**Kick-off: short linear axis for hire cells**

A firm that hires out small assembly and test cells wants a compact linear axis: a carriage that runs along a closed body, driven by whatever motor the cell already has. Its units are refitted every few weeks, often by people who have never seen them, and run two shifts. We expect to build 1,500 a year. It is a middle-priced product.

**Performance**
- 100 mm working stroke at 0.4 m/s, with room to stop beyond each end.
- 400 N thrust: enough to hold 40 kg upright, or to speed up 26 kg at 15 m/s² on the level.
- The hire motors give 1 N m and 3,000 rpm. Belt kits pull 220 N sideways on the input shaft.
- At the load face, each acting alone: 1,850 N in any direction across the travel, 16 N m in roll, 51 N m in pitch or yaw.
- Return to a position within 0.05 mm.
- Soft end stops for homing at creep speed with 50 N. The drive must prevent faster impacts.

**Size and surroundings**
- At most 320 mm long with its shaft, 80 wide, 75 high and 2.5 kg.
- IP40, 0 to 50 °C. Greasing must not mean taking the load off.

**Must fit**
- Motor: 38 H7 recess, 2.5 deep; M4 on 29 x 36; 6 h7 shaft, 14 proud.
- Load: M5 on 90 x 20; on the middle line, two 5 H7 pin holes and two M5 in turn at 10 mm pitch.
- Frame: size 5 slot nuts, from below or from either side.
- Sensing: T-slot 8 proximity switches; a switch vane on two M4, 56 apart, on the carriage's side.

**Our shop**
We machine and assemble aluminium and steel. Fitters work with hand tools: no shimming, no matching of parts. Any mould we order must open in one straight line, without slides.

## Design

## What the loads ask for

Both payloads lead to the same thrust: 26 kg x 15 m/s² = 390 N and 40 kg x 9.81 = 392 N. The motor limits are tighter than they look. 0.4 m/s must come from 3,000 rpm, and 400 N from 1 N m.

| Choice | Sized at the limits | Verdict |
|---|---|---|
| Toothed belt | 1 N m / 400 N = 2.5 mm pulley radius | needs a reducer |
| Ball screw, 5 mm lead | 0.4 m/s = 4,800 rpm | too fast |
| **Ball screw, 10 mm lead** | 2,400 rpm; 400 x 0.010 / 2π = 0.64 N m | chosen |
| Ball screw, 20 mm lead | 1.27 N m | too much torque |
| Plain nut, 10 mm lead | about 62 % efficient: 1.0 N m | nothing left for drag |
| Rail straight above the screw | driver needs a slot each side of the rail | cuts the rail's seat off the body |
| Two rails astride the slot | two 30 mm blocks and a 12 mm strip: 72 mm before covers | fits, but four blocks and two rails to align |
| **One rail beside the slot** | 69 mm overall | chosen |

At 90 % efficiency the screw needs 0.71 N m. The rest must cover seal drag and spinning up the screw and rotor.

## The price of one rail

The screw lies 21.5 mm beside the rail and 41.5 mm below the load face. Full thrust therefore puts 8.6 N m of yaw and 16.6 N m of pitch on the guide with the load's centre at the load face, and more pitch with a taller load. Two blocks at 62.6 mm pitch turn the rated 51 N m into 815 N each.

The rail sits 4 mm deep in the profile, against the front flank of its seat, with 0.1 mm behind it. It is screwed from below, so its running face has no holes to collect dirt. The M4 heads are 7 mm wide and cannot pass the 5.2 mm mouth of the base slot. They drop through keyholes from above, and the rail slides 8 mm home. A key then reaches them through the slot.

## Where the length goes

The 90 mm load pattern makes the carriage 100 mm long. Carriage, stroke and 15.5 mm at each end make a 231 mm profile. Less the 1.8 mm buffer, 13.7 mm is left for overrun; stopping from 0.4 m/s at 15 m/s² takes 5.3 mm. Caps of 21 and 16 mm and the shaft bring the total to 282 mm.

## Thrust through a covered slot

The ball nut sits in a 30 mm barrel in a 31 mm chamber. A 7 mm web rises through the 8 mm slot, turns sideways under the lifted cover strip and ends in a flange on a seat in the carriage. Thrust acts 27.3 mm under that seat: 10.9 N m, or about 220 N as a couple on two M3 screws 49.3 mm apart. Two 3 mm dowels take the thrust itself.

Ramps lift the strip 7.7 mm over a 21 mm run. Their 16.2 mm radii strain the 1.6 mm polyurethane by about 5 %. Shoes in the carriage's ends press it back, and ridges on its flanks snap under the seat's lips.

## Bearings that align themselves

The drive cap holds a double-row angular contact bearing, which takes thrust both ways. The far bearing floats: 30 K of warming lengthens the aluminium by 0.08 mm more than the screw, and it has 1.5 mm of room.

Fixing the caps tightly to the profile would set the nut against the bearings. Each cap's spigot and dowel therefore have 0.25 mm of play a side. The carriage is run up to the cap, the nut centres the bearing, and the cap is tightened. This replaces shims.

## Pieces

| Piece | Material | Process and what it asks |
|---|---|---|
| Profile | aluminium 6063-T6 | extruded, 350 m a year; rail seat milled, since it is the datum |
| Carriage, driver | aluminium 6063-T6 | extruded and milled; carriage seats for blocks and driver cut in one set-up |
| Drive cap, rear cap | aluminium 6061-T6 | milled from bar; a casting would need the same bores cut |
| Bearing ring, nut ring | steel 11SMnPb30 | turned; plain noses clear the threads' run-out |
| Spacer | steel C45 | turned; faces ground parallel to clamp the bearing square |
| Upright plate | aluminium 6061-T6 | cut from 1 mm sheet, anodised, then engraved in 2 mm letters |
| Strip clamp | PA6-GF30 | moulded, parted under its wings |
| Strip ramp, strip shoe | acetal | moulded; slide on the strip |
| Buffer | TPU | moulded; barbs strip from the tool |

Bought: the 12 x 10 rolled screw with nut and machined ends, the rail with two blocks, bearings, lock nut, clip, strip by the metre, nipple, O-ring, screws and pins.

## Grease, switches and cables

A nipple at the carriage's drive end feeds the nut through drillings in carriage and driver. Each block has a port in its end, above the caps. The axis has no wiring of its own. Two switch slots run along the front shoulder, with a 2.4 mm channel for a lead.

## Assembly

1. Fix the rail and its blocks in the profile.
2. Build screw, nut, driver, ramps, strip and carriage as one slide. Feed it in from the drive end and screw it to the blocks.
3. Fit the drive cap with its bearing and upright plate, then spacer and lock nut, with locking compound and a cranked ring spanner over the shaft; then the rear cap.
4. Wedge the strip's ends.
5. Run the carriage to each cap and tighten that cap.

The strip clamps and both caps come off from outside for service.

## Check against the brief

- **Stroke:** met, 100 mm plus 13.7 mm at each end.
- **Speed:** met, 0.5 m/s at 3,000 rpm against 0.4 m/s.
- **Thrust from 1 N m:** to be tested; 0.71 N m before drag.
- **26 kg at 15 m/s²:** to be tested. It takes about 396 N with the carriage's own mass, which leaves 4 N for friction in guide and strip, and the motor must also spin up its rotor. The 0.29 N m left at 9,425 rad/s² allows 0.31 kg cm² for screw, coupling and rotor, before drag. If the hire motors exceed that, the buyer must accept less acceleration.
- **40 kg upright:** missed with a motor that has no brake; with one, to be tested with the guide. Holding also takes about 396 N, so almost nothing is left for speeding up. The load's centre may stand about 64 mm off the load face: 400 N x (41.5 + 64) mm of pitch and 8.6 N m of yaw add up to 51 N m. The screw back-drives, so without a brake the load falls, and a hire motor may have none or be taken off with the load still on. A plate on top of the drive cap, beside the motor face, therefore demands a motor whose spring-applied brake holds the load, and that the load be propped before the motor comes off. Before release the buyer must agree to upright use only with such a motor, or the axis needs a brake of its own, which the model doesn't have.
- **Guide loads:** to be tested, with ratings to be confirmed by the guide's supplier. Sideways at the load face, 1,850 N x 17.1 mm also puts 31.6 N m of roll on the rail, twice the 16 N m asked for alone; a guide not rated for it must be larger. A side load relies on screw friction in one joint whichever way it acts. At the blocks, eight M3 at about 2 kN and 0.15 friction give 2.4 kN against 1,850 N. After 0.1 mm of slip a solid edge stops it. The rail's M4 joint, which resists a push toward the back, has yet to be worked out.
- **220 N on the shaft:** to be tested. With the belt 10 mm in front of the motor face, 220 N x 15.5 mm gives 112 MPa at the M8 thread's inner end, and 220 N x 10 mm gives 104 MPa at the foot of the 6 mm shaft, both before their notch effects. The shaft turns under this load, so fatigue must be worked out before release; if it fails, the belt kit needs its own bearing.
- **0.05 mm return:** to be tested. Full thrust tilts the nut by an estimated 0.5 mrad, about the usual limit for a ball nut, which may cost life. The supplier must confirm that tilt, and the order must limit the nut's axial play.
- **Homing stops:** to be tested; 50 N on the tip's 3 mm flat is 7 MPa. They are no crash stops: 26 kg at 0.4 m/s carries 2.1 J, over 1.1 kN on average across 1.8 mm.
- **Envelope:** met, 282 x 69 x 64 mm against 320 x 80 x 75 mm.
- **Mass:** met, 2.1 kg against 2.5 kg.
- **IP40:** to be tested, above all where the strip lifts.
- **0 to 50 °C:** expansion is covered; strip and grease to be tested.
- **Greasing with the load on:** met, with the carriage at the far end and an angled nozzle, since the drive cap then stands about 115 mm in front of the nipple. A plugged inlet on the carriage's flank is the other way in.
- **Interfaces:** met, with limits. The shaft is 6 mm across over all the 14 mm that stand proud, bar a 0.4 mm radius at its foot. A self-locking M8 nut, 8 mm high, on a spacer as long as the bearing ring would stand 4.5 mm proud of the motor face and leave only 8 mm of shaft at 6 mm across. The thin nut, 4 mm high and held by locking compound, sits on a 6 mm spacer and ends 0.5 mm below the face. It still reaches into the recess, so a collar that goes in there needs a bore of at least 16 mm. The caps close the ends of all slots, so slot nuts and switches must be of the kind that goes in through the slot's mouth. Load screws may enter only 8.5 mm at the corners and 6.7 mm on the middle line, or they come through and can strike the guide. The caps stand 1 mm beyond the profile's sides, so a side mount must fit between them and stay below the carriage.
- **No shims, no mould slides:** slides met, as each mould opens in one line. Shims not shown: the tolerances from nut to spigot must add up to within 0.25 mm.
- **Two shifts:** life to be tested, once worked out from the suppliers' ratings and the buyer's duty cycle.
- **Refits by newcomers:** not shown. Load and motor screws turn in bare aluminium threads, which need a wear test or steel inserts. The load screws' depth limits must be marked on the axis.
- **Middle price:** not costed.

design.py (build123d, millimetres) builds the pieces and their assembly, and ends with product, the parts list, where each made piece names the folder of its shop programs. Its other words: bodies: what moves as one, the first standing still; joins: how the copies of a body hold; joints: a tree, each at 0 in the pose drawn; stops: copies that meet at the end of a range; couples: gears, screws, belts and cables; order: each copy with the way it comes from, and how far; show: about six seconds of the product at work; stands: false if it is held, hung or bolted down; mounted: what a wall, door or bench holds; bends: pressed aside as the other moves; carries: the load of its use; yearly: how many are made in a year; spec: the ratings, loads, sizes and flows of such a product; tools: tool points with their payload; unit: two parts of one bought reducer or screw. Part 1 of 2:

FILE: design.py
"""Ball screw linear axis, size 70, with 100 mm of working stroke.

x runs along the travel from the motor face, z rises from the profile's underside, +y is the rail side.
"""
from math import cos, radians, sin, sqrt, tan

from build123d import *


# Threads and screws, ISO 261, ISO 273 and ISO 4762
PITCH = {1.4: 0.3, 2.5: 0.45, 3: 0.5, 4: 0.7, 5: 0.8}
CLEARANCE = {1.4: 1.5, 2.5: 2.9, 3: 3.4, 4: 4.5}
CAP_HEAD = {1.4: (2.6, 1.3), 2.5: (4.5, 2), 3: (5.5, 2.5), 4: (7, 3)}  # head, key
SET_SOCKET = {2.5: (1.3, 1.2), 3: (1.5, 2)}  # key, depth
FINE_PITCH = 1
DRILL_POINT = 140
MOUTH = 0.3  # chamfer on small holes
LEAD_IN = 0.5  # chamfer on seats, spigots and shaft ends
SLIP = 0.03  # comes off a shaft that is pushed in by hand
TIGHT, EASY = 0.02, 0.02  # a reamer's size under a dowel that is pressed in, and over one that slips in

# The axis
FORE, AFT, UP, DOWN, FRONT, BACK = (-1, 0, 0), (1, 0, 0), (0, 0, 1), (0, 0, -1), (0, -1, 0), (0, 1, 0)
WIDTH, HEIGHT = 69, 64
DRIVE_CAP_L, PROFILE_L, REAR_CAP_L = 21, 231, 16
PROFILE_END = DRIVE_CAP_L + PROFILE_L
MIDDLE = DRIVE_CAP_L + PROFILE_L / 2
AXIS_Y, AXIS_Z, RAIL_Y = -4.5, 22.5, 17
STROKE, LEAD = 100, 10
THRUST, GUIDE_LOAD, SHAFT_LOAD = 400, 1850, 220  # N
ROLL_MOMENT, PITCH_MOMENT = 16000, 51000  # N mm; yaw as pitch
CARRIAGE_X = 166

# Profile
PROFILE_W, PROFILE_H = 67, 44
KNEE_Z, SHOULDER_ANGLE = 25.3, 25
BACK_CHAMFER = 4
CORNER_R, DIE_R = 0.4, 0.2
CHAMBER_D, SLOT_W, WALL = 31, 8, 2
NUT_SLOT_MOUTH, NUT_SLOT_LIP, NUT_SLOT_W, NUT_SLOT_DEPTH, NUT_SLOT_FLOOR = 5.2, 1.8, 11.5, 6.4, 5  # size 5 slot nuts
SIDE_SLOT_Z = 20  # in both sides
BASE_SLOT_PITCH = 2 * RAIL_Y  # one slot lies under the rail, whose screws are reached through its mouth
SENSOR_MOUTH, SENSOR_LIP, SENSOR_W, SENSOR_DEPTH = 5.3, 1.6, 6.3, 4.6  # T-slot 8 proximity switches
SENSOR_FIRST, SENSOR_PITCH = 8.5, 8.4  # up the shoulder from its knee
LEAD_WAY_W, LEAD_WAY_DEPTH, LEAD_WAY_SET = 2.4, 6.8, 1  # takes a switch's lead, beside the lower slot
VOID_R = 1.5
VOID_FLOOR, VOID_ROOF, VOID_Y = 8.5, 34.5, 25
VOIDS = [(AXIS_Y, VOID_Y, VOID_FLOOR, VOID_ROOF), (AXIS_Y, -VOID_Y, VOID_FLOOR, 17), (-12, -19, AXIS_Z, 41.5)]  # from y, to y, floor, roof

# End caps
CAP_Z0, CAP_Z1 = 0.5, 50.5
CROWN_R, CROWN_RUN = 30, 13.5  # the falling corner of caps and carriage
EDGE_R, CROWN_EDGE_R = 0.6, 1.2
CAP_SCREW_Y, CAP_SCREW_INNER_Y, CAP_SCREW_LOW, CAP_SCREW_HIGH = 28.5, -22, 6.5, 31
CAP_SCREWS = [(CAP_SCREW_Y, CAP_SCREW_LOW), (-CAP_SCREW_Y, CAP_SCREW_LOW), (CAP_SCREW_Y, CAP_SCREW_HIGH), (CAP_SCREW_INNER_Y, CAP_SCREW_HIGH)]
CAP_CBORE_D, DRIVE_CBORE = 8, 7
REAR_CBORE, CAP_SCREW_L, CAP_THREAD = 4.5, 25, 15
# Spigot and dowel place each cap to within CAP_PLAY a side. It is tightened with the carriage run up to it, so that the ball nut centres its bearing
CAP_PLAY, SPIGOT_SEAT, SPIGOT_L = 0.25, 32, 3
SPIGOT_D = SPIGOT_SEAT - 2 * CAP_PLAY
DOWEL_AT, DOWEL_D, DOWEL_L, DOWEL_DEPTH = (29, 37), 3, 10, 5.5
RECESS_D, RECESS_DEPTH = 38, 2.5  # motor face: centring recess 38 H7
RELIEF_W, RELIEF_DEPTH = 1.5, 0.2  # round the recess's floor, as wide as the finest end mill
MOTOR_W, MOTOR_H = 29, 36  # motor face: M4 on 29 x 36
MOTOR_HOLES = [(AXIS_Y + i * MOTOR_W / 2, AXIS_Z + k * MOTOR_H / 2) for i in (-1, 1) for k in (-1, 1)]
MOTOR_THREAD = 10
WINDOW_W, WINDOW_H, WINDOW_R, WINDOW_MOUTH = 14.6, 3.2, 1.3, 0.4
CLAMP_SCREW_X, CLAMP_SCREW_Y = 4, 1.2
WINDOW_DEPTH, CLAMP_SCREW_L, CLAMP_THREAD = 8, 5, 6
BUFFER_AT, BUFFER_D, BUFFER_TIP_D, BUFFER_H = (-17.5, 47.4), 4.5, 3.8, 1.8
BUFFER_HOLE, BUFFER_DEPTH, BUFFER_STEM_D, BUFFER_STEM_L = 3, 6, 3.1, 5
BARB_D, BARB_L = 3.5, 1.2
PLATE_AT, PLATE_W, PLATE_L, PLATE_T, PLATE_PITCH = (7, 6.5), 12, 50, 1, 44  # on top of the drive cap, clear of the clamp screw
PLATE_SCREW_L, PLATE_THREAD = 5, 5
PLATE_SCREWS = [(PLATE_AT[0], PLATE_AT[1] + way * PLATE_PITCH / 2) for way in (-1, 1)]

# Spindle and its bearings
SCREW_D, BALL_D, TRACK_DEPTH = 12, 2.4, 0.9
SHAFT_D, SHAFT_OUT, SHAFT_L = 6, 14, 14  # motor face: shaft 6 h7
BELT_OUT = 10  # a belt pulls this far in front of the motor face
LOCK_NUT_AF, LOCK_NUT_H, LOCK_NUT_TURN = 13, 4, 15  # ISO 8675 M8x1
RING_X, RING_THREAD, RING_RECESS_D, RING_RECESS, RING_MOUTH_D = 3.5, 26, 20, 0.5, 16.4
RING_L, RING_NOSE, RING_CHAMFER, RING_KEY, RING_MOUTH = 7, 2, 0.75, 14, 2
PROUD = 2  # a bearing or nut stands this far out of its seat, in the bore that is tapped for its ring
TAP_LEAD = 3.25 * FINE_PITCH  # the tap's tip goes this far past a seated ring's last full turn
RING_TAPPED = RING_L - RING_NOSE - RING_CHAMFER + TAP_LEAD  # from the ring's face
RING_RELIEF_D = 18.5  # clears the inner ring
SPACER_D, SPACER_L = 12, 6  # ends in the bearing ring's mouth, which keeps the lock nut below the motor face
FIXED = (8, 22, 11)  # bearing 30/8-2RS
FLOATING = (6, 19, 6)  # bearing 626-2RS
FIXED_X, FLOATING_X = RING_X + RING_L, PROFILE_END - 1
FLOAT_ROOM, CLIP_ROOM_D, CLIP_ROOM = 1.5, 15, 11
JOURNAL_TIGHT = 0.006  # k5 under the floating bearing
CLIP_GROOVE, CLIP_D, CLIP_T, JOURNAL_END = 5, 11, 0.7, 2.5  # DIN 6799 5
NUT_D, NUT_L, RETURN_D, RETURN_L = 22, 35, 18, 5
NUT_KEYWAY_X, NUT_KEYWAY_W, NUT_KEYWAY_DEPTH, NUT_KEYWAY_L = 8, 3, 1.5, 6
NUT_RING_THREAD, NUT_RING_L, NUT_RING_BORE = 24, 7, 13
PIN_HOLE_D, PIN_HOLE_PITCH, PIN_HOLE_DEPTH = 2.5, 18, 3  # for a face spanner

# Guide
RAIL_TOP, RAIL_L = 50, 229
RAIL_FOOT, RAIL_HEAD, RAIL_CROWN, RAIL_STEP = 16, 17.2, 10.8, 0.7
RACE_Z, RACE_H, RACE_DEPTH = 46.9, 3, 0.8
RAIL_Z = 40
SEAT_PLAY = 0.1  # the rail lies against its seat's front flank, and this room is behind it
SEAT_Y, SEAT_W = RAIL_Y + SEAT_PLAY / 2, RAIL_FOOT + SEAT_PLAY
RAIL_SCREWS, RAIL_SCREW_PITCH = 6, 40
RAIL_SCREW_X = [RAIL_SCREW_PITCH * (k - (RAIL_SCREWS - 1) / 2) for k in range(RAIL_SCREWS)]
RAIL_SCREW_L, RAIL_THREAD = 12, 7.5
HEAD_WAY_D, RAIL_SHIFT = 8, 8  # keyholes in the rail's seat: the screws' heads drop through, and the rail is pushed home
BLOCK_W, BLOCK_TOP, BLOCK_PITCH = 30, 55.5, 62.6
BLOCK_L, BLOCK_END_L, BLOCK_THREAD, BLOCK_SCREW_L = 23, 7, 6, 10
BLOCK_HOLES_L, BLOCK_HOLES_W = 12, 21
BLOCK_HOLES = [(i * BLOCK_HOLES_L / 2, k * BLOCK_HOLES_W / 2) for i in (-1, 1) for k in (-1, 1)]
WIPER_Z, WIPER_SCREW_Y, WIPER_CBORE_D, WIPER_PORT_D = 53.5, 10, 2.8, 1.5
WIPER_SCREW, WIPER_SCREW_L, WIPER_CBORE, WIPER_THREAD = 1.4, 8, 1.7, 3
WIPER_SCREWS = [(way * WIPER_SCREW_Y, WIPER_Z) for way in (-1, 1)]
BLOCK_X = (-BLOCK_PITCH / 2, BLOCK_PITCH / 2)

# Carriage
CARRIAGE_L, CARRIAGE_W, UNDER_Z = 100, 58.6, 45.5
LOAD_FACE_W, LOAD_FACE_STEP = 34.4, 1
BACK_Y = RAIL_Y + LOAD_FACE_W / 2
FLANK_Y = BACK_Y - CARRIAGE_W
DATUM_Y = RAIL_Y - BLOCK_W / 2
LAND_PLAY, LAND_H = 0.1, 2  # a land faces the datum shoulder, so that the blocks are held both ways
LAND_Y = DATUM_Y + BLOCK_W + LAND_PLAY
SKIRT_T, SKIRT_SET = 1.7, 0.2
NOTCH_W, NOTCH_TOP = 8.5, 57.3
TUNNEL_TOP, TUNNEL_Y_TOP, TUNNEL_Y_FOOT = 52.5, -7.8, -11.7
LOAD_HOLES_L, LOAD_HOLES_W, ROW_PITCH, PIN_D = 90, 20, 10, 5  # load face: M5 on 90 x 20; 5 H7 and M5 in turn on its middle line
ROW = [((k - 1.5) * ROW_PITCH, RAIL_Y) for k in range(4)]
PIN_HOLES = ROW[0::2]
PIN_DEPTH = 4.5  # blind, so that a locating pin stands proud
LOAD_HOLES = [(i * LOAD_HOLES_L / 2, RAIL_Y + k * LOAD_HOLES_W / 2) for i in (-1, 1) for k in (-1, 1)] + ROW[1::2]
BLOCK_SCREWS = [(at + x, RAIL_Y + y) for at in BLOCK_X for x, y in BLOCK_HOLES]
M3_CBORE_D, M3_CBORE = 6, 3.3
VANE_PITCH, VANE_Z = 56, 52.7
VANE_X = (-VANE_PITCH / 2, VANE_PITCH / 2)
GALLERY_AT, GALLERY_CBORE_D, GALLERY_CBORE = (-12.6, 55), 7.5, 4
GALLERY_PLUG_L, GALLERY_THREAD, VANE_THREAD = 6, 7.5, 5.5
NIPPLE_AT, NIPPLE_D, NIPPLE_HEAD, KEYHOLE_W = (-13.5, 48.7), 4, 1, 4.4
NIPPLE_SHANK_D, NIPPLE_SHANK_L, NIPPLE_HOLE, NIPPLE_SEAT = 3.02, 4, 3, 5.5
# The nipple's drilling starts low in its seat and climbs over the driver's pocket into the gallery
CLIMB_D, CLIMB_LOW, CLIMB_TO = 2, 0.4, Vector(-24, -13, 53.6)
CLIMB_FROM = Vector(NIPPLE_HEAD - CARRIAGE_L / 2, NIPPLE_AT[0], NIPPLE_AT[1] - CLIMB_LOW)
CLIMB = CLIMB_TO - CLIMB_FROM
PLUG_X, PLUG_Z = -40.7, 49.6
PLUG_L, PLUG_THREAD = 4, 5
POCKET_R, POCKET_END_PLAY, POCKET_SIDE_PLAY = 3, 2, 0.7
STRIP_WAY_Y, STRIP_WAY_W = -11, 9

# Driver
DRIVER_L, BARREL_D, BARREL_BORE, WEB_W = 46, 30, 16, 7
HAUNCH_Y, HAUNCH_Z = -9.8, 42.9  # stiffens the web's turn into the flange, in the room that the lifted strip leaves
# The flange lies flat on a seat in the carriage. Two dowels take the thrust, and a screw at each end takes its moment, either way
FLANGE_SIDE, FLANGE_Z, FLANGE_TOP, FLANGE_EDGE = -21.5, 44.4, 49.8, 4
DRIVER_SCREWS = [(-23, -16.6), (26.3, -14.8)]
DRIVER_DOWELS = [(x, FLANGE_SIDE + FLANGE_EDGE) for x in (-17, 20)]
FLANGE_X = (DRIVER_SCREWS[0][0] - FLANGE_EDGE, DRIVER_SCREWS[1][0] + FLANGE_EDGE)
DRIVER_SCREW_L, DRIVER_THREAD = 10, 9
REBATE_X, REBATE_Y = (v + M3_CBORE_D / 2 + 0.2 for v in DRIVER_SCREWS[0])  # lets the front screw and its key past the barrel
NUT_X = DRIVER_L / 2 - NUT_RING_L - NUT_L / 2
KEY_X = NUT_X + NUT_KEYWAY_X
GREASE_X, DROP_Y, DROP_D = -12.5, -14.3, 2.5  # where grease drops from the gallery into the flange
CROSS_Z, CROSS_D, RISER_D = (FLANGE_Z + FLANGE_TOP) / 2, 2.5 - PITCH[2.5], 4
ORING_BORE, ORING_CORD, ORING_SEAT = 3, 1, 0.8
KEY_SCREW_L, KEY_THREAD, CROSS_PLUG_L, CROSS_THREAD = 5, 6, 3, 4

# Cover strip
STRIP_W, STRIP_BEAD, STRIP_TROUGH = 11.4, 1.8, 0.6
STRIP_T, STRIP_PLAY = 1.6, 0.1
SNAP, SNAP_Z, SNAP_ANGLE = 0.3, 0.7, 30  # a ridge on each flank, sloped alike for the way in and out
SNAP_SLOPE = tan(radians(SNAP_ANGLE))
SNAP_TOP = SNAP_Z + SNAP / SNAP_SLOPE
STRIP_Z = PROFILE_H - STRIP_T
RAMP_TOP = FLANGE_TOP + 0.3  # keeps the strip off the driver's edges
LIFT, LIFT_RUN = RAMP_TOP - STRIP_Z, 21
LIFT_R = (LIFT_RUN**2 + LIFT**2) / (4 * LIFT)
CLAMP_L, CLAMP_PLAY, CLAMP_SQUEEZE, CLAMP_BEVEL_L, CLAMP_BEVEL = 7.5, 0.15, 0.25, 1.5, 0.4
CLAMP_GROOVE_W, CLAMP_GROOVE, CLAMP_WING_Z = 3.2, 0.5, WINDOW_H - WINDOW_R
RAMP_L, RAMP_W, RAMP_Z0, RAMP_RIM, RAMP_WEB, RAMP_R = 16, WEB_W, 39, 1.5, 2, 1
PEG_D, PEG_L, PEG_DEPTH, PEG_Z, PEG_TIGHT = 3, 5, 5.5, (41, 45.5), 0.1
CROSS_PIN_D, CROSS_PIN_L, CROSS_PIN_WALL, CROSS_PIN_SET, CROSS_PIN_EYE = 1.5, 6, 0.3, 2.5, 1.7  # ISO 8752, through the lower peg
CROSS_PIN_FITTED = CROSS_PIN_D + 0.08  # it is 1.75 across when free, and is drawn nearly closed
CROSS_PIN_X = (CROSS_PIN_SET - DRIVER_L / 2, DRIVER_L / 2 - CROSS_PIN_SET)
SHOE_L, SHOE_WALL, SHOE_ROOF, SHOE_GAP, SOLE_GAP, SHOE_NOSE = 9, 1.8, 2, 0.2, 0.15, 1.2
SHOE_SCREW_Y, SHOE_SCREW_L, SHOE_THREAD = -3.5, 6, 5
SHOE_X = (-(CARRIAGE_L - SHOE_L) / 2, (CARRIAGE_L - SHOE_L) / 2)
DRAFT, MOULD_R = 1, 0.5

# The carriage can run from buffer to buffer. The 100 mm stroke lies in the middle of that, and the rest is safety distance
OVERTRAVEL = (PROFILE_L - CARRIAGE_L - STROKE) / 2 - BUFFER_H
WORKING = (MIDDLE - STROKE / 2 - CARRIAGE_X, MIDDLE + STROKE / 2 - CARRIAGE_X)
TRAVEL = (WORKING[0] - OVERTRAVEL, WORKING[1] + OVERTRAVEL)


# Sketch and hole helpers

def facing(at, normal):
    """A place on a face: its z points out of the metal."""
    return Location(Plane(origin=at, z_dir=normal))


def round_corners(sketch, corners):
    """Rounds each corner that is given as (u, v, radius)."""
    for u, v, *radius in corners:
        if radius:
            fillet(sketch.vertices().sort_by_distance((u, v, 0))[0], radius[0])


def outline(corners):
    """A closed sketch through corners (u, v) or (u, v, radius)."""
    with BuildSketch() as sketch:
        with BuildLine():
            Polyline([corner[:2] for corner in corners], close=True)
        make_face()
        round_corners(sketch, corners)
    return sketch.sketch


def both_sides(half):
    """Corners (u, v) on one side of u = 0, followed by their mirror image."""
    return half + [(-u, v) for u, v in reversed(half)]


def crowned(corners, side_y, top_z):
    """A closed sketch whose top falls away to side_y; corners run from that side round to the top."""
    start, edge = (side_y + CROWN_RUN, top_z), (side_y, top_z - CROWN_R + sqrt(CROWN_R**2 - CROWN_RUN**2))
    with BuildSketch() as sketch:
        with BuildLine():
            Polyline(edge, *[corner[:2] for corner in corners], start)
            TangentArc(start, edge, tangent=(-1, 0))
        make_face()
        round_corners(sketch, [(*edge, CROWN_EDGE_R), *corners])
    return sketch.sketch


def turned(corners, axis=Axis.Z):
    """A round solid from its half section: corners are (diameter, place along the axis), with or without a radius."""
    plane = Plane.XZ if axis == Axis.Z else Plane(origin=(0, 0, 0), x_dir=(0, 1, 0), z_dir=(0, 0, -1))
    with BuildPart() as part:
        with BuildSketch(plane):
            add(outline([(d / 2, *rest) for d, *rest in corners]))
        revolve(axis=axis)
    return part.part


def point_length(d):
    return d / 2 / tan(radians(DRILL_POINT / 2))


def hole(*steps, mouth=MOUTH, flat=False):
    """What drills and cutters take away below z = 0: steps of (diameter, depth), widest first."""
    corners, top = [(0, 0), (steps[0][0] + 2 * mouth, 0)][: 2 if mouth else 1], mouth
    for d, depth in steps:
        corners += [(d, -top), (d, -depth)]
        top = depth
    return turned([*corners, (0, -top - (0 if flat else point_length(steps[-1][0])))])


def tap_drill(size):
    return size - PITCH[size]


def drill_depth(size, thread):
    """How deep a blind thread is drilled."""
    return round(thread + 2.5 * PITCH[size], 1)


def tapped(size, thread, mouth=MOUTH):
    return hole((size, thread), (tap_drill(size), drill_depth(size, thread)), mouth=mouth)


def pilot_drill(d):
    return round(d - 0.2, 1)


def reamed(d, depth):
    return hole((d, depth), (pilot_drill(d), depth + LEAD_IN))


def female(d, at, along, length, pitch=None):
    return {"male": False, "d": d, "pitch": pitch or PITCH[d], "from": list(at), "to": [a + length * b for a, b in zip(at, along)]}


def male(d, at, along, length, pitch=None):
    return {**female(d, at, along, length, pitch), "male": True}


# Profile

def nut_slot(mouth, inward):
    """Corners of a size 5 slot whose mouth is at (y, z)."""
    flank = NUT_SLOT_DEPTH - (NUT_SLOT_W - NUT_SLOT_FLOOR) / 2
    half = [(NUT_SLOT_MOUTH / 2, -1), (NUT_SLOT_MOUTH / 2, NUT_SLOT_LIP), (NUT_SLOT_W / 2, NUT_SLOT_LIP), (NUT_SLOT_W / 2, flank), (NUT_SLOT_FLOOR / 2, NUT_SLOT_DEPTH)]
    both = half + [(-across, deep) for across, deep in reversed(half)]
    return [(mouth[0] + deep * inward[0] + across * inward[1], mouth[1] + deep * inward[1] - across * inward[0]) for across, deep in both]


def on_shoulder(up, deep):
    """The (y, z) that lies up the shoulder from its knee, and deep under its face."""
    s, c = sin(radians(SHOULDER_ANGLE)), cos(radians(SHOULDER_ANGLE))
    return -PROFILE_W / 2 + up * s + deep * c, KNEE_Z + up * c - deep * s


def sensor_slot(up, lead_way):
    half = [(SENSOR_MOUTH / 2, -1), (SENSOR_MOUTH / 2, SENSOR_LIP), (SENSOR_W / 2, SENSOR_LIP), (SENSOR_W / 2, SENSOR_DEPTH)]
    lower = [(-across, deep) for across, deep in reversed(half)]
    if lead_way:
        near = LEAD_WAY_SET - SENSOR_W / 2
        far = near - LEAD_WAY_W
        lower = [(near, SENSOR_DEPTH), (near, LEAD_WAY_DEPTH), (far, LEAD_WAY_DEPTH), (far, SENSOR_DEPTH - LEAD_WAY_SET), *lower[1:]]
    return [on_shoulder(up + across, deep) for across, deep in half + lower]


def profile_voids():
    with BuildSketch() as voids:
        for y0, y1, floor, roof in VOIDS:
            with Locations(((y0 + y1) / 2, (floor + roof) / 2)):
                Rectangle(abs(y1 - y0), roof - floor)
        with Locations(Location((AXIS_Y, AXIS_Z), 90)):
            Circle(CHAMBER_D / 2 + WALL, mode=Mode.SUBTRACT)
        fillet(voids.vertices(), VOID_R)
    return voids.sketch


def strip_seat():
    """Its lips flare at the top, and close over the ridges on the strip's flanks."""
    lip = STRIP_W / 2 + STRIP_PLAY
    half = [(lip + SNAP, 0), (lip + SNAP, SNAP_Z), (lip, SNAP_TOP), (lip + STRIP_T * SNAP_SLOPE, SNAP_TOP + STRIP_T)]
    return outline([(AXIS_Y + y, STRIP_Z + z) for y, z in both_sides(half)])


def rail_keyhole():
    """Origin: the place of the screw."""
    with BuildSketch() as keyhole:
        with Locations((-RAIL_SHIFT / 2, 0)):
            SlotCenterToCenter(RAIL_SHIFT, CLEARANCE[4])
        with Locations((-RAIL_SHIFT, 0)):
            Circle(HEAD_WAY_D / 2)
    return keyhole.sketch


def profile_section(stock=0, bridge=0):
    """As extruded, it has stock on the rail's seat and a bridge across the slot; the mill takes both away."""
    side, foot = PROFILE_W / 2, SEAT_W / 2 - stock
    shoulder_y = -side + (PROFILE_H - KNEE_Z) * tan(radians(SHOULDER_ANGLE))
    with BuildSketch() as section:
        add(outline([(-side, 0), (side, 0), (side, PROFILE_H - BACK_CHAMFER), (side - BACK_CHAMFER, PROFILE_H), (shoulder_y, PROFILE_H), (-side, KNEE_Z)]))
        with Locations(Location((AXIS_Y, AXIS_Z), 90)):
            Circle(CHAMBER_D / 2, mode=Mode.SUBTRACT)
            Rectangle(PROFILE_H, SLOT_W, align=(Align.MIN, Align.CENTER), mode=Mode.SUBTRACT)
        for mouth, inward in [((-side, SIDE_SLOT_Z), (1, 0)), ((side, SIDE_SLOT_Z), (-1, 0)), ((-BASE_SLOT_PITCH / 2, 0), (0, 1)), ((BASE_SLOT_PITCH / 2, 0), (0, 1))]:
            add(outline(nut_slot(mouth, inward)), mode=Mode.SUBTRACT)
        for k in (0, 1):
            add(outline(sensor_slot(SENSOR_FIRST + k * SENSOR_PITCH, lead_way=k == 0)), mode=Mode.SUBTRACT)
        add(strip_seat(), mode=Mode.SUBTRACT)
        bridged = section.vertices().sort_by_distance((AXIS_Y, STRIP_Z, 0))[:2]
        fillet(section.vertices() - bridged, DIE_R)
        with Locations((SEAT_Y, RAIL_Z + stock)):
            Rectangle(2 * foot, PROFILE_H, align=(Align.CENTER, Align.MIN), mode=Mode.SUBTRACT)
        add(profile_voids(), mode=Mode.SUBTRACT)
        if bridge:
            with Locations((AXIS_Y, STRIP_Z)):
                Rectangle(SLOT_W, bridge, align=(Align.CENTER, Align.MAX))
    return section.sketch


def make_profile():
    """Origin: the middle of the underside. At each end a cone and two chamfers lead the driver into chamber and slot."""
    floor = SPIGOT_L + LEAD_IN
    with BuildPart() as profile:
        with BuildSketch(Plane.YZ):
            add(profile_section())
        extrude(amount=PROFILE_L / 2, both=True)
        for way in (-1, 1):
            x, out = way * PROFILE_L / 2, (way, 0, 0)
            with Locations(facing((x, AXIS_Y, AXIS_Z), out)):
                add(turned([(0, 0), (SPIGOT_SEAT + 2 * MOUTH, 0), (SPIGOT_SEAT, -MOUTH), (SPIGOT_SEAT, -floor), (SPIGOT_SEAT - 2, -floor - 1), (0, -floor - 1)]), mode=Mode.SUBTRACT)
            with BuildSketch(Plane.XY.offset(STRIP_Z)):
                add(outline([(x - way * deep, AXIS_Y + y) for y, deep in both_sides([(SLOT_W / 2 + LEAD_IN, 0), (SLOT_W / 2 - LEAD_IN, 2 * LEAD_IN)])]).face())
            extrude(amount=STRIP_Z - AXIS_Z, dir=DOWN, mode=Mode.SUBTRACT)
            with Locations([facing((x, *at), out) for at in CAP_SCREWS]):
                add(tapped(4, CAP_THREAD), mode=Mode.SUBTRACT)
            with Locations(facing((x, *DOWEL_AT), out)):
                add(hole((DOWEL_D + 2 * CAP_PLAY, DOWEL_DEPTH)), mode=Mode.SUBTRACT)
        with BuildSketch(Plane.XY.offset(VOID_ROOF)):
            with Locations([(x, RAIL_Y) for x in RAIL_SCREW_X]):
                add(rail_keyhole())
        extrude(amount=RAIL_Z - VOID_ROOF, mode=Mode.SUBTRACT)
        # A key reaches each rail screw through the floor of the base slot, between its lips
        with Locations([(x, RAIL_Y, VOID_FLOOR) for x in RAIL_SCREW_X]):
            add(hole((CLEARANCE[4], VOID_FLOOR - NUT_SLOT_LIP), mouth=0, flat=True), mode=Mode.SUBTRACT)
    return profile.part


# End caps

def cap_section():
    side = WIDTH / 2
    return crowned([(-side, CAP_Z0, EDGE_R), (side, CAP_Z0, EDGE_R), (side, CAP_Z1, EDGE_R)], -side, CAP_Z1)


def window_outline():
    with BuildSketch() as window:
        with Locations((AXIS_Y, STRIP_Z + WINDOW_H / 2)):
            RectangleRounded(WINDOW_W, WINDOW_H, WINDOW_R)
    return window.sketch


def cap_body(length, way, cbore):
    """What both caps share. The face on the profile is x = 0, and the cap lies toward way."""
    inner, outer = (-way, 0, 0), (way, 0, 0)
    with BuildPart() as cap:
        with BuildSketch(Plane.YZ):
            add(cap_section())
        extrude(amount=way * length)
        with Locations(facing((0, AXIS_Y, AXIS_Z), inner)):
            add(turned([(0, 0), (SPIGOT_D, 0), (SPIGOT_D, SPIGOT_L - LEAD_IN), (SPIGOT_D - 2 * LEAD_IN, SPIGOT_L), (0, SPIGOT_L)]))
        with Locations([facing((way * length, *at), outer) for at in CAP_SCREWS]):
            add(hole((CAP_CBORE_D, cbore), (CLEARANCE[4], length), mouth=0, flat=True), mode=Mode.SUBTRACT)
        with BuildSketch(Plane.YZ):
            add(window_outline())
        extrude(amount=way * WINDOW_DEPTH, mode=Mode.SUBTRACT)
        chamfer(cap.edges(Select.LAST).filter_by_position(Axis.X, -MOUTH, MOUTH), WINDOW_MOUTH)
        with Locations((way * CLAMP_SCREW_X, CLAMP_SCREW_Y, CAP_Z1)):
            add(tapped(3, CLAMP_THREAD, mouth=0), mode=Mode.SUBTRACT)
        with Locations(facing((0, *BUFFER_AT), inner)):
            add(hole((BUFFER_HOLE, BUFFER_DEPTH)), mode=Mode.SUBTRACT)
        with Locations(facing((0, *DOWEL_AT), inner)):
            add(reamed(DOWEL_D - TIGHT, DOWEL_DEPTH), mode=Mode.SUBTRACT)
    return cap.part


def make_drive_cap():
    seat_end, tap_d = FIXED_X + FIXED[2], RING_THREAD - FINE_PITCH
    thread_end, relief_end, groove = RING_X + RING_TAPPED, FIXED_X + PROUD, RECESS_DEPTH + RELIEF_DEPTH
    with BuildPart() as cap:
        add(cap_body(DRIVE_CAP_L, -1, DRIVE_CBORE))
        with Locations((-DRIVE_CAP_L, AXIS_Y, AXIS_Z)):
            add(turned([(0, 0), (RECESS_D + 2 * LEAD_IN, 0), (RECESS_D, LEAD_IN), (RECESS_D, groove), (RECESS_D - 2 * RELIEF_W, groove), (RECESS_D - 2 * RELIEF_W, RECESS_DEPTH),
                        (RING_THREAD + 2 * LEAD_IN, RECESS_DEPTH), (RING_THREAD, RECESS_DEPTH + LEAD_IN), (RING_THREAD, thread_end),
                        (tap_d, thread_end), (tap_d, relief_end), (FIXED[1] + 2 * LEAD_IN, relief_end), (FIXED[1], relief_end + LEAD_IN),
                        (FIXED[1], seat_end), (RING_RELIEF_D, seat_end), (RING_RELIEF_D, DRIVE_CAP_L + SPIGOT_L), (0, DRIVE_CAP_L + SPIGOT_L)], Axis.X), mode=Mode.SUBTRACT)
        with Locations([facing((-DRIVE_CAP_L, *at), FORE) for at in MOTOR_HOLES]):
            add(tapped(4, MOTOR_THREAD), mode=Mode.SUBTRACT)
        with Locations([(x - DRIVE_CAP_L, y, CAP_Z1) for x, y in PLATE_SCREWS]):
            add(tapped(2.5, PLATE_THREAD), mode=Mode.SUBTRACT)
    return cap.part


def make_upright_plate():
    """Engraved: "Upright only with a motor whose brake holds the load. Prop the load before the motor comes off." Origin: the middle of its underside."""
    with BuildPart() as plate:
        with BuildSketch():
            RectangleRounded(PLATE_W, PLATE_L, EDGE_R)
            with Locations([(0, way * PLATE_PITCH / 2) for way in (-1, 1)]):
                Circle(CLEARANCE[2.5] / 2, mode=Mode.SUBTRACT)
        extrude(amount=PLATE_T)
    return plate.part


FLOATING_SEAT = FLOATING_X + FLOATING[2] + FLOAT_ROOM - PROFILE_END + SPIGOT_L


def make_rear_cap():
    with BuildPart() as cap:
        add(cap_body(REAR_CAP_L, 1, REAR_CBORE))
        with Locations(facing((-SPIGOT_L, AXIS_Y, AXIS_Z), FORE)):
            add(hole((FLOATING[1], FLOATING_SEAT), (CLIP_ROOM_D, SPIGOT_L + CLIP_ROOM), mouth=LEAD_IN, flat=True), mode=Mode.SUBTRACT)
    return cap.part


def make_buffer():
    """Two barbs on its stem hold it in the cap. Origin: the face that bears on the cap."""
    barbs = [(d, k * BARB_L - BUFFER_STEM_L) for k in (2, 1) for d in (BUFFER_STEM_D, BARB_D)]
    with BuildPart() as buffer:
        add(turned([(0, BUFFER_H), (BUFFER_TIP_D, BUFFER_H, 0.5), (BUFFER_D, 0), (BUFFER_STEM_D, 0), *barbs,
                    (BUFFER_STEM_D - LEAD_IN, -BUFFER_STEM_L), (0, -BUFFER_STEM_L)]))
    return buffer.part


# Carriage

def carriage_section(stock=0):
    """The extrusion; stock is what the mill takes from the load face, the blocks' seats and their two shoulders."""
    top, wing, seat, datum = HEIGHT + stock, HEIGHT - LOAD_FACE_STEP, BLOCK_TOP - stock, DATUM_Y + stock
    skirt, step = BACK_Y - SKIRT_SET, RAIL_Y - LOAD_FACE_W / 2
    notch0, notch1 = RAIL_Y - NOTCH_W / 2, RAIL_Y + NOTCH_W / 2
    with BuildSketch() as section:
        add(crowned([(FLANK_Y, UNDER_Z, EDGE_R), (TUNNEL_Y_FOOT, UNDER_Z, CORNER_R), (TUNNEL_Y_TOP, TUNNEL_TOP), (datum, TUNNEL_TOP), (datum, seat),
                     (notch0, seat), (notch0, NOTCH_TOP, CORNER_R), (notch1, NOTCH_TOP, CORNER_R), (notch1, seat),
                     (LAND_Y - stock, seat), (LAND_Y - stock, BLOCK_TOP - LAND_H + stock), (skirt - SKIRT_T, BLOCK_TOP - LAND_H - (skirt - SKIRT_T - LAND_Y)),
                     (skirt - SKIRT_T, UNDER_Z, EDGE_R), (skirt, UNDER_Z, EDGE_R), (skirt, BLOCK_TOP), (BACK_Y, BLOCK_TOP + SKIRT_SET),
                     (BACK_Y, top), (step, top), (step, wing, CORNER_R)], FLANK_Y, wing))
        with Locations((DATUM_Y + CORNER_R, BLOCK_TOP - CORNER_R)):
            Circle(2 * CORNER_R, mode=Mode.SUBTRACT)
    return section.sketch


def strip_way_outline():
    with BuildSketch() as way:
        with Locations((0, STRIP_WAY_Y)):
            RectangleRounded(CARRIAGE_L - 2 * SHOE_L, STRIP_WAY_W, POCKET_R, align=(Align.CENTER, Align.MIN))
    return way.sketch


def pocket_outline():
    side = FLANGE_SIDE - POCKET_SIDE_PLAY
    with BuildSketch() as pocket:
        with Locations((FLANGE_X[0] - POCKET_END_PLAY, side)):
            RectangleRounded(FLANGE_X[1] - FLANGE_X[0] + 2 * POCKET_END_PLAY, STRIP_WAY_Y + POCKET_R - side, POCKET_R, align=Align.MIN)
    return pocket.sketch


def keyhole_outline():
    with BuildSketch() as keyhole:
        with Locations((NIPPLE_AT[0], (NIPPLE_AT[1] + GALLERY_AT[1]) / 2)):
            SlotCenterToCenter(GALLERY_AT[1] - NIPPLE_AT[1], KEYHOLE_W, rotation=90)
    return keyhole.sketch


def make_carriage():
    """Origin: the middle of its length."""
    end, plate = -CARRIAGE_L / 2, HEIGHT - BLOCK_TOP
    with BuildPart() as carriage:
        with BuildSketch(Plane.YZ):
            add(carriage_section())
        extrude(amount=CARRIAGE_L / 2, both=True)
        # Underside: room for the lifted strip, and the seat for the driver's flange
        with BuildSketch(Plane.XY.offset(UNDER_Z)):
            add(strip_way_outline())
        extrude(amount=TUNNEL_TOP - UNDER_Z, mode=Mode.SUBTRACT)
        with BuildSketch(Plane.XY.offset(UNDER_Z)):
            add(pocket_outline())
        extrude(amount=FLANGE_TOP - UNDER_Z, mode=Mode.SUBTRACT)
        with Locations([facing((*at, FLANGE_TOP), DOWN) for at in DRIVER_SCREWS]):
            add(tapped(3, DRIVER_THREAD), mode=Mode.SUBTRACT)
        with Locations([facing((*at, FLANGE_TOP), DOWN) for at in DRIVER_DOWELS]):
            add(reamed(DOWEL_D - TIGHT, DOWEL_DEPTH), mode=Mode.SUBTRACT)
        with Locations(facing((GREASE_X, DROP_Y, FLANGE_TOP), DOWN)):
            add(hole((DROP_D, GALLERY_AT[1] - FLANGE_TOP), mouth=0), mode=Mode.SUBTRACT)
        with Locations([facing((x, SHOE_SCREW_Y, TUNNEL_TOP), DOWN) for x in SHOE_X]):
            add(tapped(2.5, SHOE_THREAD), mode=Mode.SUBTRACT)
        # Load face
        with Locations([(*at, HEIGHT) for at in BLOCK_SCREWS]):
            add(hole((M3_CBORE_D, M3_CBORE), (CLEARANCE[3], plate), mouth=0, flat=True), mode=Mode.SUBTRACT)
        with Locations([(*at, HEIGHT) for at in LOAD_HOLES]):
            add(hole((5, plate), mouth=LEAD_IN, flat=True), mode=Mode.SUBTRACT)
        with Locations([(*at, HEIGHT) for at in PIN_HOLES]):
            add(hole((PIN_D, PIN_DEPTH), (pilot_drill(PIN_D), PIN_DEPTH + LEAD_IN), mouth=0, flat=True), mode=Mode.SUBTRACT)
        # Rear end: a lead-in for the guide blocks
        for x, grown in ((-end - 2 * LEAD_IN, -LEAD_IN), (-end, LEAD_IN)):
            with BuildSketch(Plane.YZ.offset(x)):
                with Locations((DATUM_Y - grown, BLOCK_TOP + grown)):
                    Rectangle(LAND_Y - DATUM_Y + 2 * grown, BLOCK_TOP - RAIL_Z, align=(Align.MIN, Align.MAX))
        loft(mode=Mode.SUBTRACT)
        # Drive end: the grease gallery with the screw that closes it, and the nipple in its keyhole
        with Locations(facing((end, *GALLERY_AT), FORE)):
            add(hole((GALLERY_CBORE_D, GALLERY_CBORE), (4, GALLERY_CBORE + GALLERY_THREAD), (tap_drill(4), GREASE_X - end), mouth=0), mode=Mode.SUBTRACT)
        with BuildSketch(Plane.YZ.offset(end)):
            add(keyhole_outline())
        extrude(amount=NIPPLE_HEAD, mode=Mode.SUBTRACT)
        with Locations(facing((end, *NIPPLE_AT), FORE)):
            add(reamed(NIPPLE_HOLE, NIPPLE_SEAT), mode=Mode.SUBTRACT)
        with Locations(facing(CLIMB_FROM, -CLIMB)):
            add(hole((CLIMB_D, CLIMB.length), mouth=0), mode=Mode.SUBTRACT)
        # Flank: the switch vane's holes and the second grease inlet
        with Locations([facing((x, FLANK_Y, VANE_Z), FRONT) for x in VANE_X]):
            add(tapped(4, VANE_THREAD), mode=Mode.SUBTRACT)
        with Locations(facing((PLUG_X, FLANK_Y, PLUG_Z), FRONT)):
            add(hole((M3_CBORE_D, M3_CBORE), (3, M3_CBORE + PLUG_THREAD), (tap_drill(3), NIPPLE_AT[0] - FLANK_Y), mouth=LEAD_IN), mode=Mode.SUBTRACT)
    return carriage.part


# Driver

def flange_section():
    """What stands out past the barrel at each end, beside the strip."""
    return outline([(STRIP_WAY_Y, FLANGE_Z), (STRIP_WAY_Y, FLANGE_TOP), (FLANGE_SIDE, FLANGE_TOP), (FLANGE_SIDE, FLANGE_Z, EDGE_R)])


def driver_section(stock=0):
    """The extrusion; stock is what the mill takes from its top."""
    web0, web1, top = AXIS_Y - WEB_W / 2, AXIS_Y + WEB_W / 2, FLANGE_TOP + stock
    with BuildSketch() as section:
        add(outline([(web1, AXIS_Z), (web1, top), (FLANGE_SIDE, top), (FLANGE_SIDE, FLANGE_Z, EDGE_R), (HAUNCH_Y, FLANGE_Z, CORNER_R),
                     (HAUNCH_Y, HAUNCH_Z, EDGE_R), (web0, HAUNCH_Z, CORNER_R), (web0, AXIS_Z)]))
        with Locations((AXIS_Y, AXIS_Z)):
            Circle(BARREL_D / 2)
            Circle(BARREL_BORE / 2, mode=Mode.SUBTRACT)
    return section.sketch


def make_driver():
    """Origin: the middle of the barrel's length. Grease runs into the flange, across it and down the web to the nut, which covers the drill's way in."""
    end, nut_end, foot = DRIVER_L / 2, DRIVER_L / 2 - NUT_RING_L, AXIS_Z - BARREL_D / 2
    tap_d, thread_end, flange_t = NUT_RING_THREAD - FINE_PITCH, end - RING_TAPPED, FLANGE_TOP - FLANGE_Z
    with BuildPart() as driver:
        with BuildSketch(Plane.YZ):
            add(driver_section())
        extrude(amount=DRIVER_L / 2, both=True)
        chamfer(driver.edges().group_by(Axis.X)[-1].filter_by(GeomType.CIRCLE).group_by(SortBy.RADIUS)[-1], LEAD_IN)
        with BuildSketch(Plane.YZ.offset(FLANGE_X[0])):
            add(flange_section())
        extrude(amount=FLANGE_X[1] - FLANGE_X[0])
        # Barrel
        with Locations((0, AXIS_Y, AXIS_Z)):
            add(turned([(0, end), (NUT_RING_THREAD + 2 * LEAD_IN, end), (NUT_RING_THREAD, end - LEAD_IN), (NUT_RING_THREAD, thread_end), (tap_d, thread_end),
                        (tap_d, nut_end - PROUD), (NUT_D, nut_end - PROUD - LEAD_IN), (NUT_D, nut_end - NUT_L), (0, nut_end - NUT_L)], Axis.X), mode=Mode.SUBTRACT)
        with Locations((REBATE_X, REBATE_Y, AXIS_Z)):
            Box(BARREL_D, BARREL_D, BARREL_D, align=(Align.MAX, Align.MAX, Align.CENTER), mode=Mode.SUBTRACT)
        with Locations(facing((KEY_X, AXIS_Y, foot), DOWN)):
            add(hole((3, KEY_THREAD), mouth=0), mode=Mode.SUBTRACT)
        # Flange
        with Locations([facing((*at, FLANGE_Z), DOWN) for at in DRIVER_SCREWS]):
            add(hole((M3_CBORE_D, M3_CBORE), (CLEARANCE[3], flange_t), mouth=0, flat=True), mode=Mode.SUBTRACT)
        with Locations([(*at, FLANGE_TOP) for at in DRIVER_DOWELS]):
            add(hole((DOWEL_D + EASY, flange_t), flat=True), mode=Mode.SUBTRACT)
        # Web: the ramps' pegs and their cross pins
        with Locations([facing((way * end, AXIS_Y, z), (way, 0, 0)) for way in (-1, 1) for z in PEG_Z]):
            add(reamed(PEG_D, PEG_DEPTH), mode=Mode.SUBTRACT)
        with Locations([facing((x, AXIS_Y + WEB_W / 2, PEG_Z[0]), BACK) for x in CROSS_PIN_X]):
            add(hole((CROSS_PIN_D, WEB_W), mouth=0), mode=Mode.SUBTRACT)
        # Grease way
        with Locations((GREASE_X, DROP_Y, FLANGE_TOP)):
            add(hole((ORING_BORE + 2 * ORING_CORD, ORING_SEAT), (DROP_D, FLANGE_TOP - CROSS_Z), mouth=0), mode=Mode.SUBTRACT)
        with Locations(facing((GREASE_X, FLANGE_SIDE, CROSS_Z), FRONT)):
            add(hole((2.5, CROSS_THREAD), (CROSS_D, AXIS_Y - FLANGE_SIDE), mouth=0), mode=Mode.SUBTRACT)
        with Locations(facing((GREASE_X, AXIS_Y, foot), DOWN)):
            add(hole((RISER_D, CROSS_Z - foot), mouth=0), mode=Mode.SUBTRACT)
    return driver.part


# Rings and spacer; each stands on z = 0

def ring_section(thread, length, bore):
    """Corners of a threaded ring from its nose, which bears on a bearing or nut, up to its face."""
    nose = thread - 2 * RING_CHAMFER
    return [(bore, 0), (nose, 0), (nose, RING_NOSE), (thread, RING_NOSE + RING_CHAMFER), (thread, length - RING_CHAMFER), (nose, length)]


def make_bearing_ring():
    with BuildPart() as ring:
        add(turned([*ring_section(RING_THREAD, RING_L, RING_RELIEF_D), (RING_RECESS_D, RING_L), (RING_RECESS_D, RING_L - RING_RECESS),
                    (RING_MOUTH_D, RING_L - RING_RECESS), (RING_MOUTH_D, RING_L - RING_MOUTH), (0, RING_L - RING_MOUTH), (0, RING_RECESS), (RING_RELIEF_D, RING_RECESS)]))
        with BuildSketch():
            RegularPolygon(RING_KEY / 2, 6, major_radius=False)
        extrude(amount=RING_L, mode=Mode.SUBTRACT)
    return ring.part


def make_nut_ring():
    with BuildPart() as ring:
        add(turned([*ring_section(NUT_RING_THREAD, NUT_RING_L, NUT_RING_BORE), (NUT_RING_BORE, NUT_RING_L)]))
        with Locations([(way * PIN_HOLE_PITCH / 2, 0, NUT_RING_L) for way in (-1, 1)]):
            add(hole((PIN_HOLE_D, PIN_HOLE_DEPTH), mouth=0), mode=Mode.SUBTRACT)
    return ring.part


SPACER_BORE = FIXED[0] + 0.1


def make_spacer():
    with BuildPart() as spacer:
        Cylinder(SPACER_D / 2, SPACER_L, align=(Align.CENTER, Align.CENTER, Align.MIN))
        Hole(SPACER_BORE / 2)
        chamfer(spacer.edges().filter_by(GeomType.CIRCLE), MOUTH)
    return spacer.part


# Cover strip, and what holds and leads it

def strip_top(z):
    """Corners of half the strip's top, from its edge into its trough, with the bead at height z."""
    edge = STRIP_W / 2
    return [(edge, z), (edge - STRIP_BEAD, z), (edge - STRIP_BEAD - 2 * STRIP_TROUGH, z - STRIP_TROUGH)]


def strip_section():
    """Origin: the middle of its underside, which is narrower than the seat's mouth. The ridges on its flanks snap under the lips."""
    ridge = STRIP_W / 2 + SNAP
    return outline(both_sides([(ridge - SNAP_Z * SNAP_SLOPE, 0), (ridge, SNAP_Z), (STRIP_W / 2, SNAP_TOP), *strip_top(STRIP_T)]))


STRIP_ENDS = (DRIVE_CAP_L - CLAMP_L - CARRIAGE_X, PROFILE_END + CLAMP_L - CARRIAGE_X)


def make_cover_strip():
    """Straight as bought: ramps and shoes lead it over the driver in a wave that runs with the carriage. Origin: on its seat, under the wave."""
    crest, foot = DRIVER_L / 2, DRIVER_L / 2 + LIFT_RUN
    with BuildPart() as strip:
        with BuildLine(Plane.XZ) as path:
            Line((-crest, LIFT), (crest, LIFT))
            for way, end in zip((-1, 1), STRIP_ENDS):
                turn = (way * (crest + foot) / 2, LIFT / 2)
                TangentArc((way * crest, LIFT), turn, tangent=(way, 0))
                TangentArc((way * foot, 0), turn, tangent=(-way, 0))
                Line((way * foot, 0), (end, 0))
        with BuildSketch(Plane.YZ.offset(STRIP_ENDS[0])):
            add(strip_section())
        sweep(path=path.wire())
    return strip.part


def make_strip_clamp():
    """A wedge between the window's roof and the strip, which squeezes both beads alike. The set screw's tip locks it by the groove.

    Origin: on the window's floor, in the middle of its mouth; x points into the cap.
    """
    sole = STRIP_T - CLAMP_SQUEEZE
    with BuildPart() as clamp:
        with BuildSketch(Plane.YZ):
            RectangleRounded(WINDOW_W - 2 * CLAMP_PLAY, WINDOW_H, WINDOW_R, align=(Align.CENTER, Align.MIN))
            Rectangle(WINDOW_W, CLAMP_WING_Z, align=(Align.CENTER, Align.MIN), mode=Mode.SUBTRACT)
            with Locations((0, sole)):
                Rectangle(STRIP_W, CLAMP_WING_Z - sole, align=(Align.CENTER, Align.MIN))
        extrude(amount=CLAMP_L)
        with BuildSketch(Plane.XZ):
            add(outline([(0, sole), (CLAMP_L - CLAMP_BEVEL_L, sole), (CLAMP_L, sole + CLAMP_BEVEL), (CLAMP_L, WINDOW_H - MOUTH), (CLAMP_L - 2 * MOUTH, WINDOW_H), (0, WINDOW_H)]))
            with Locations((CLAMP_SCREW_X, WINDOW_H)):
                Rectangle(CLAMP_GROOVE_W, 2 * CLAMP_GROOVE, mode=Mode.SUBTRACT)
        extrude(amount=WINDOW_W, both=True, mode=Mode.INTERSECT)
    return clamp.part


def ramp_section():
    """Seen from the side; x = 0 is the face on the driver, z as in the axis."""
    turn = (LIFT_RUN / 2, RAMP_TOP - LIFT / 2)
    tip = (RAMP_L, STRIP_Z + LIFT_R - sqrt(LIFT_R**2 - (LIFT_RUN - RAMP_L) ** 2))
    with BuildSketch() as section:
        with BuildLine():
            crest = TangentArc((0, RAMP_TOP), turn, tangent=(1, 0))
            TangentArc(turn, tip, tangent=crest % 1)
            Polyline(tip, (RAMP_L, RAMP_Z0), (0, RAMP_Z0), (0, RAMP_TOP))
        make_face()
        round_corners(section, [(*tip, RAMP_R), (RAMP_L, RAMP_Z0, RAMP_R)])
    return section.sketch


def make_strip_ramp():
    peg = PEG_D + PEG_TIGHT
    with BuildPart() as ramp:
        with BuildSketch(Plane.XZ):
            add(ramp_section())
        extrude(amount=RAMP_W / 2, both=True)
        for way in (-1, 1):
            with BuildSketch(Plane.XZ.offset(way * RAMP_WEB / 2)):
                add(ramp_section())
                offset(amount=-RAMP_RIM - 2 * MOULD_R, kind=Kind.INTERSECTION)
                offset(amount=2 * MOULD_R)
            extrude(amount=way * RAMP_W / 2, mode=Mode.SUBTRACT)
        fillet(ramp.edges().filter_by_position(Axis.Y, -RAMP_WEB / 2, RAMP_WEB / 2).filter_by(Plane.XZ), MOULD_R)
        with Locations([facing((0, 0, z), FORE) for z in PEG_Z]):
            add(turned([(0, 0), (peg, 0), (peg, PEG_L - MOUTH), (peg - 2 * MOUTH, PEG_L), (0, PEG_L)]))
        with Locations(facing((-CROSS_PIN_SET, 0, PEG_Z[0]), BACK)):
            Cylinder(CROSS_PIN_EYE / 2, RAMP_W, mode=Mode.SUBTRACT)
    return ramp.part


SOLE_Z, SHOE_SIDE = PROFILE_H + SOLE_GAP, DATUM_Y - SHOE_GAP
KEEL_Z, SHOE_WIDEST = SOLE_Z - STRIP_TROUGH, PROFILE_H + 1
TUNNEL_LEAN = (TUNNEL_Y_TOP - TUNNEL_Y_FOOT) / (TUNNEL_TOP - UNDER_Z)


def shoe_front(z):
    """The y of the shoe's leaning face at height z."""
    return TUNNEL_Y_FOOT + SHOE_GAP + TUNNEL_LEAN * (z - UNDER_Z)


def shoe_core():
    roof = TUNNEL_TOP - SHOE_ROOF
    with BuildPart() as core:
        for z, front in ((KEEL_Z, AXIS_Y - (STRIP_W - STRIP_BEAD) / 2), (roof, shoe_front(roof) + SHOE_WALL + SHOE_GAP)):
            wall = SHOE_WALL + (z - KEEL_Z) * tan(radians(DRAFT))
            with BuildSketch(Plane.XY.offset(z)):
                with Locations((0, front)):
                    RectangleRounded(SHOE_L - 2 * wall, SHOE_SIDE - wall - front, MOULD_R, align=(Align.CENTER, Align.MIN))
        loft()
    return core.part

def make_strip_shoe():
    """Fills the tunnel in the carriage's end. Its keel centres the strip by the trough, and its sole presses the ridges past the lips. Origin: the middle of its length."""
    taper = (TUNNEL_TOP - SHOE_WIDEST) * tan(radians(DRAFT))
    sole = [(AXIS_Y - y, z) for y, z in both_sides(strip_top(SOLE_Z))]
    with BuildPart() as shoe:
        with BuildSketch(Plane.YZ):
            add(outline([*sole, (SHOE_SIDE, SHOE_WIDEST), (SHOE_SIDE - taper, TUNNEL_TOP), (shoe_front(TUNNEL_TOP), TUNNEL_TOP), (shoe_front(SHOE_WIDEST), SHOE_WIDEST)]))
        extrude(amount=SHOE_L, both=True)
        with BuildSketch(Plane.XZ):
            add(outline(both_sides([(SHOE_L / 2 - SHOE_NOSE, KEEL_Z), (SHOE_L / 2, SHOE_WIDEST), (SHOE_L / 2 - taper, TUNNEL_TOP)])))
        extrude(amount=WIDTH, both=True, mode=Mode.INTERSECT)
        add(shoe_core(), mode=Mode.SUBTRACT)
        with Locations((0, SHOE_SCREW_Y, TUNNEL_TOP)):
            add(hole((CLEARANCE[2.5], SHOE_ROOF), mouth=0, flat=True), mode=Mode.SUBTRACT)
    return shoe.part


# Bought: ball screw set, ball guide, bearings

SCREW_END = FLOATING_X + FLOATING[2] + CLIP_T + JOURNAL_END
SHAFT_STEP = SHAFT_L - SHAFT_OUT
NUT_BORE = SCREW_D + 0.1


def make_ball_screw():
    """Rolled 12 x 10, right-handed, with machined ends. Origin: its axis at the motor face."""
    start, groove = FIXED_X + FIXED[2], FLOATING_X + FLOATING[2]
    track_r, first = SCREW_D / 2 - TRACK_DEPTH + BALL_D / 2, start + LEAD / 2
    with BuildPart() as turn:
        with BuildLine() as track:
            Helix(LEAD, LEAD, track_r, direction=(1, 0, 0))
        with BuildSketch(Plane(track.line @ 0, z_dir=track.line % 0)):
            Circle(BALL_D / 2)
        sweep(is_frenet=True)
    with BuildPart() as screw:
        add(turned([(0, -SHAFT_OUT), (SHAFT_D - 2 * LEAD_IN, -SHAFT_OUT), (SHAFT_D, LEAD_IN - SHAFT_OUT), (SHAFT_D, SHAFT_STEP, CORNER_R), (FIXED[0] - 2 * LEAD_IN, SHAFT_STEP),
                    (FIXED[0], SHAFT_STEP + LEAD_IN), (FIXED[0], start), (SCREW_D - 2 * MOUTH, start), (SCREW_D, start + MOUTH), (SCREW_D, FLOATING_X - 1), (SCREW_D - 2, FLOATING_X),
                    (FLOATING[0] + JOURNAL_TIGHT, FLOATING_X), (FLOATING[0] + JOURNAL_TIGHT, groove), (CLIP_GROOVE, groove), (CLIP_GROOVE, groove + CLIP_T + 0.05), (FLOATING[0], groove + CLIP_T + 0.05),
                    (FLOATING[0], SCREW_END - LEAD_IN), (FLOATING[0] - 2 * LEAD_IN, SCREW_END), (0, SCREW_END)], Axis.X))
        for k in range(int((FLOATING_X - first - BALL_D) // LEAD)):
            with Locations((first + k * LEAD, 0, 0)):
                add(turn.part, mode=Mode.SUBTRACT)
    return screw.part


def make_ball_nut():
    """Cylindrical, with a keyway below and a grease hole above. Origin: its middle."""
    end = NUT_L / 2
    half = [(NUT_BORE, end - RETURN_L), (RETURN_D, end - RETURN_L), (RETURN_D, end), (NUT_D - 2 * LEAD_IN, end), (NUT_D - SLIP, end - LEAD_IN)]
    with BuildPart() as nut:
        add(turned(half + [(d, -x) for d, x in reversed(half)], Axis.X))
        with BuildSketch(Plane.XY.offset(NUT_KEYWAY_DEPTH - NUT_D / 2)):
            with Locations((NUT_KEYWAY_X, 0)):
                SlotOverall(NUT_KEYWAY_L, NUT_KEYWAY_W + SLIP)
        extrude(amount=-NUT_KEYWAY_DEPTH, mode=Mode.SUBTRACT)
        with Locations((GREASE_X - NUT_X, 0, NUT_D / 2)):
            Hole(CROSS_D / 2, NUT_D / 2)
    return nut.part


def make_nut_end():
    """Turns the balls into the nut's return bore, and wipes the screw. It stands back from the nut's face."""
    top = RETURN_L - MOUTH
    with BuildPart() as end:
        add(turned([(NUT_BORE, 0), (RETURN_D, 0), (RETURN_D, top), (NUT_BORE + 2, top), (NUT_BORE, top - 1)]))
    return end.part


def rail_section(play=0):
    """Origin: the rail's middle line, z as in the axis."""
    foot, head, crown, shoulder = RAIL_FOOT / 2, RAIL_HEAD / 2, RAIL_CROWN / 2, RAIL_TOP - RAIL_STEP
    half = [(foot - MOUTH, RAIL_Z), (foot, RAIL_Z + MOUTH), (foot, RACE_Z - RACE_H / 2), (foot - RACE_DEPTH, RACE_Z, 1.2), (head, RACE_Z + RACE_H / 2), (head, shoulder),
            (crown + RAIL_STEP, shoulder), (crown, RAIL_TOP)]
    with BuildSketch() as section:
        add(outline(half + [(-y, *rest) for y, *rest in reversed(half)]))
        if play:
            offset(amount=play, kind=Kind.INTERSECTION)
    return section.sketch


def make_guide_rail():
    with BuildPart() as rail:
        with BuildSketch(Plane.YZ):
            add(rail_section())
        extrude(amount=RAIL_L / 2, both=True)
        with Locations([facing((x, 0, RAIL_Z), DOWN) for x in RAIL_SCREW_X]):
            add(hole((4, RAIL_THREAD)), mode=Mode.SUBTRACT)
    return rail.part


def block_section():
    side = BLOCK_W / 2
    with BuildSketch() as section:
        add(outline([(-side, UNDER_Z, 1), (side, UNDER_Z, 1), (side, BLOCK_TOP, CORNER_R), (-side, BLOCK_TOP, CORNER_R)]))
        add(rail_section(play=0.03), mode=Mode.SUBTRACT)
    return section.sketch


def make_guide_block():
    with BuildPart() as block:
        with BuildSketch(Plane.YZ):
            add(block_section())
        extrude(amount=BLOCK_L / 2, both=True)
        with Locations([(*at, BLOCK_TOP) for at in BLOCK_HOLES]):
            add(hole((3, BLOCK_THREAD)), mode=Mode.SUBTRACT)
        with Locations([facing((way * BLOCK_L / 2, *at), (way, 0, 0)) for way in (-1, 1) for at in WIPER_SCREWS]):
            add(hole((WIPER_SCREW, WIPER_THREAD), mouth=0), mode=Mode.SUBTRACT)
    return block.part


def make_block_end():
    """A block's ball return and wiper, with its grease hole and the holes for two screws. Origin: the face on the block."""
    with BuildPart() as end:
        with BuildSketch(Plane.YZ):
            add(block_section())
            with Locations((0, BLOCK_TOP)):
                RectangleRounded(NOTCH_W - 2 * SHOE_GAP, 2 * (NOTCH_TOP - BLOCK_TOP - SHOE_GAP), CORNER_R)
        extrude(amount=BLOCK_END_L)
        with Locations(facing((BLOCK_END_L, 0, WIPER_Z), AFT)):
            add(hole((WIPER_PORT_D, BLOCK_END_L / 2)), mode=Mode.SUBTRACT)
        with Locations([facing((BLOCK_END_L, *at), AFT) for at in WIPER_SCREWS]):
            add(hole((WIPER_CBORE_D, WIPER_CBORE), (CLEARANCE[WIPER_SCREW], BLOCK_END_L), mouth=0, flat=True), mode=Mode.SUBTRACT)
    return end.part



def make_inner_ring(bore, outside, width):
    with BuildPart() as ring:
        Cylinder((bore + 0.32 * (outside - bore)) / 2, width, align=(Align.CENTER, Align.CENTER, Align.MIN))
        Hole(bore / 2)
    return ring.part
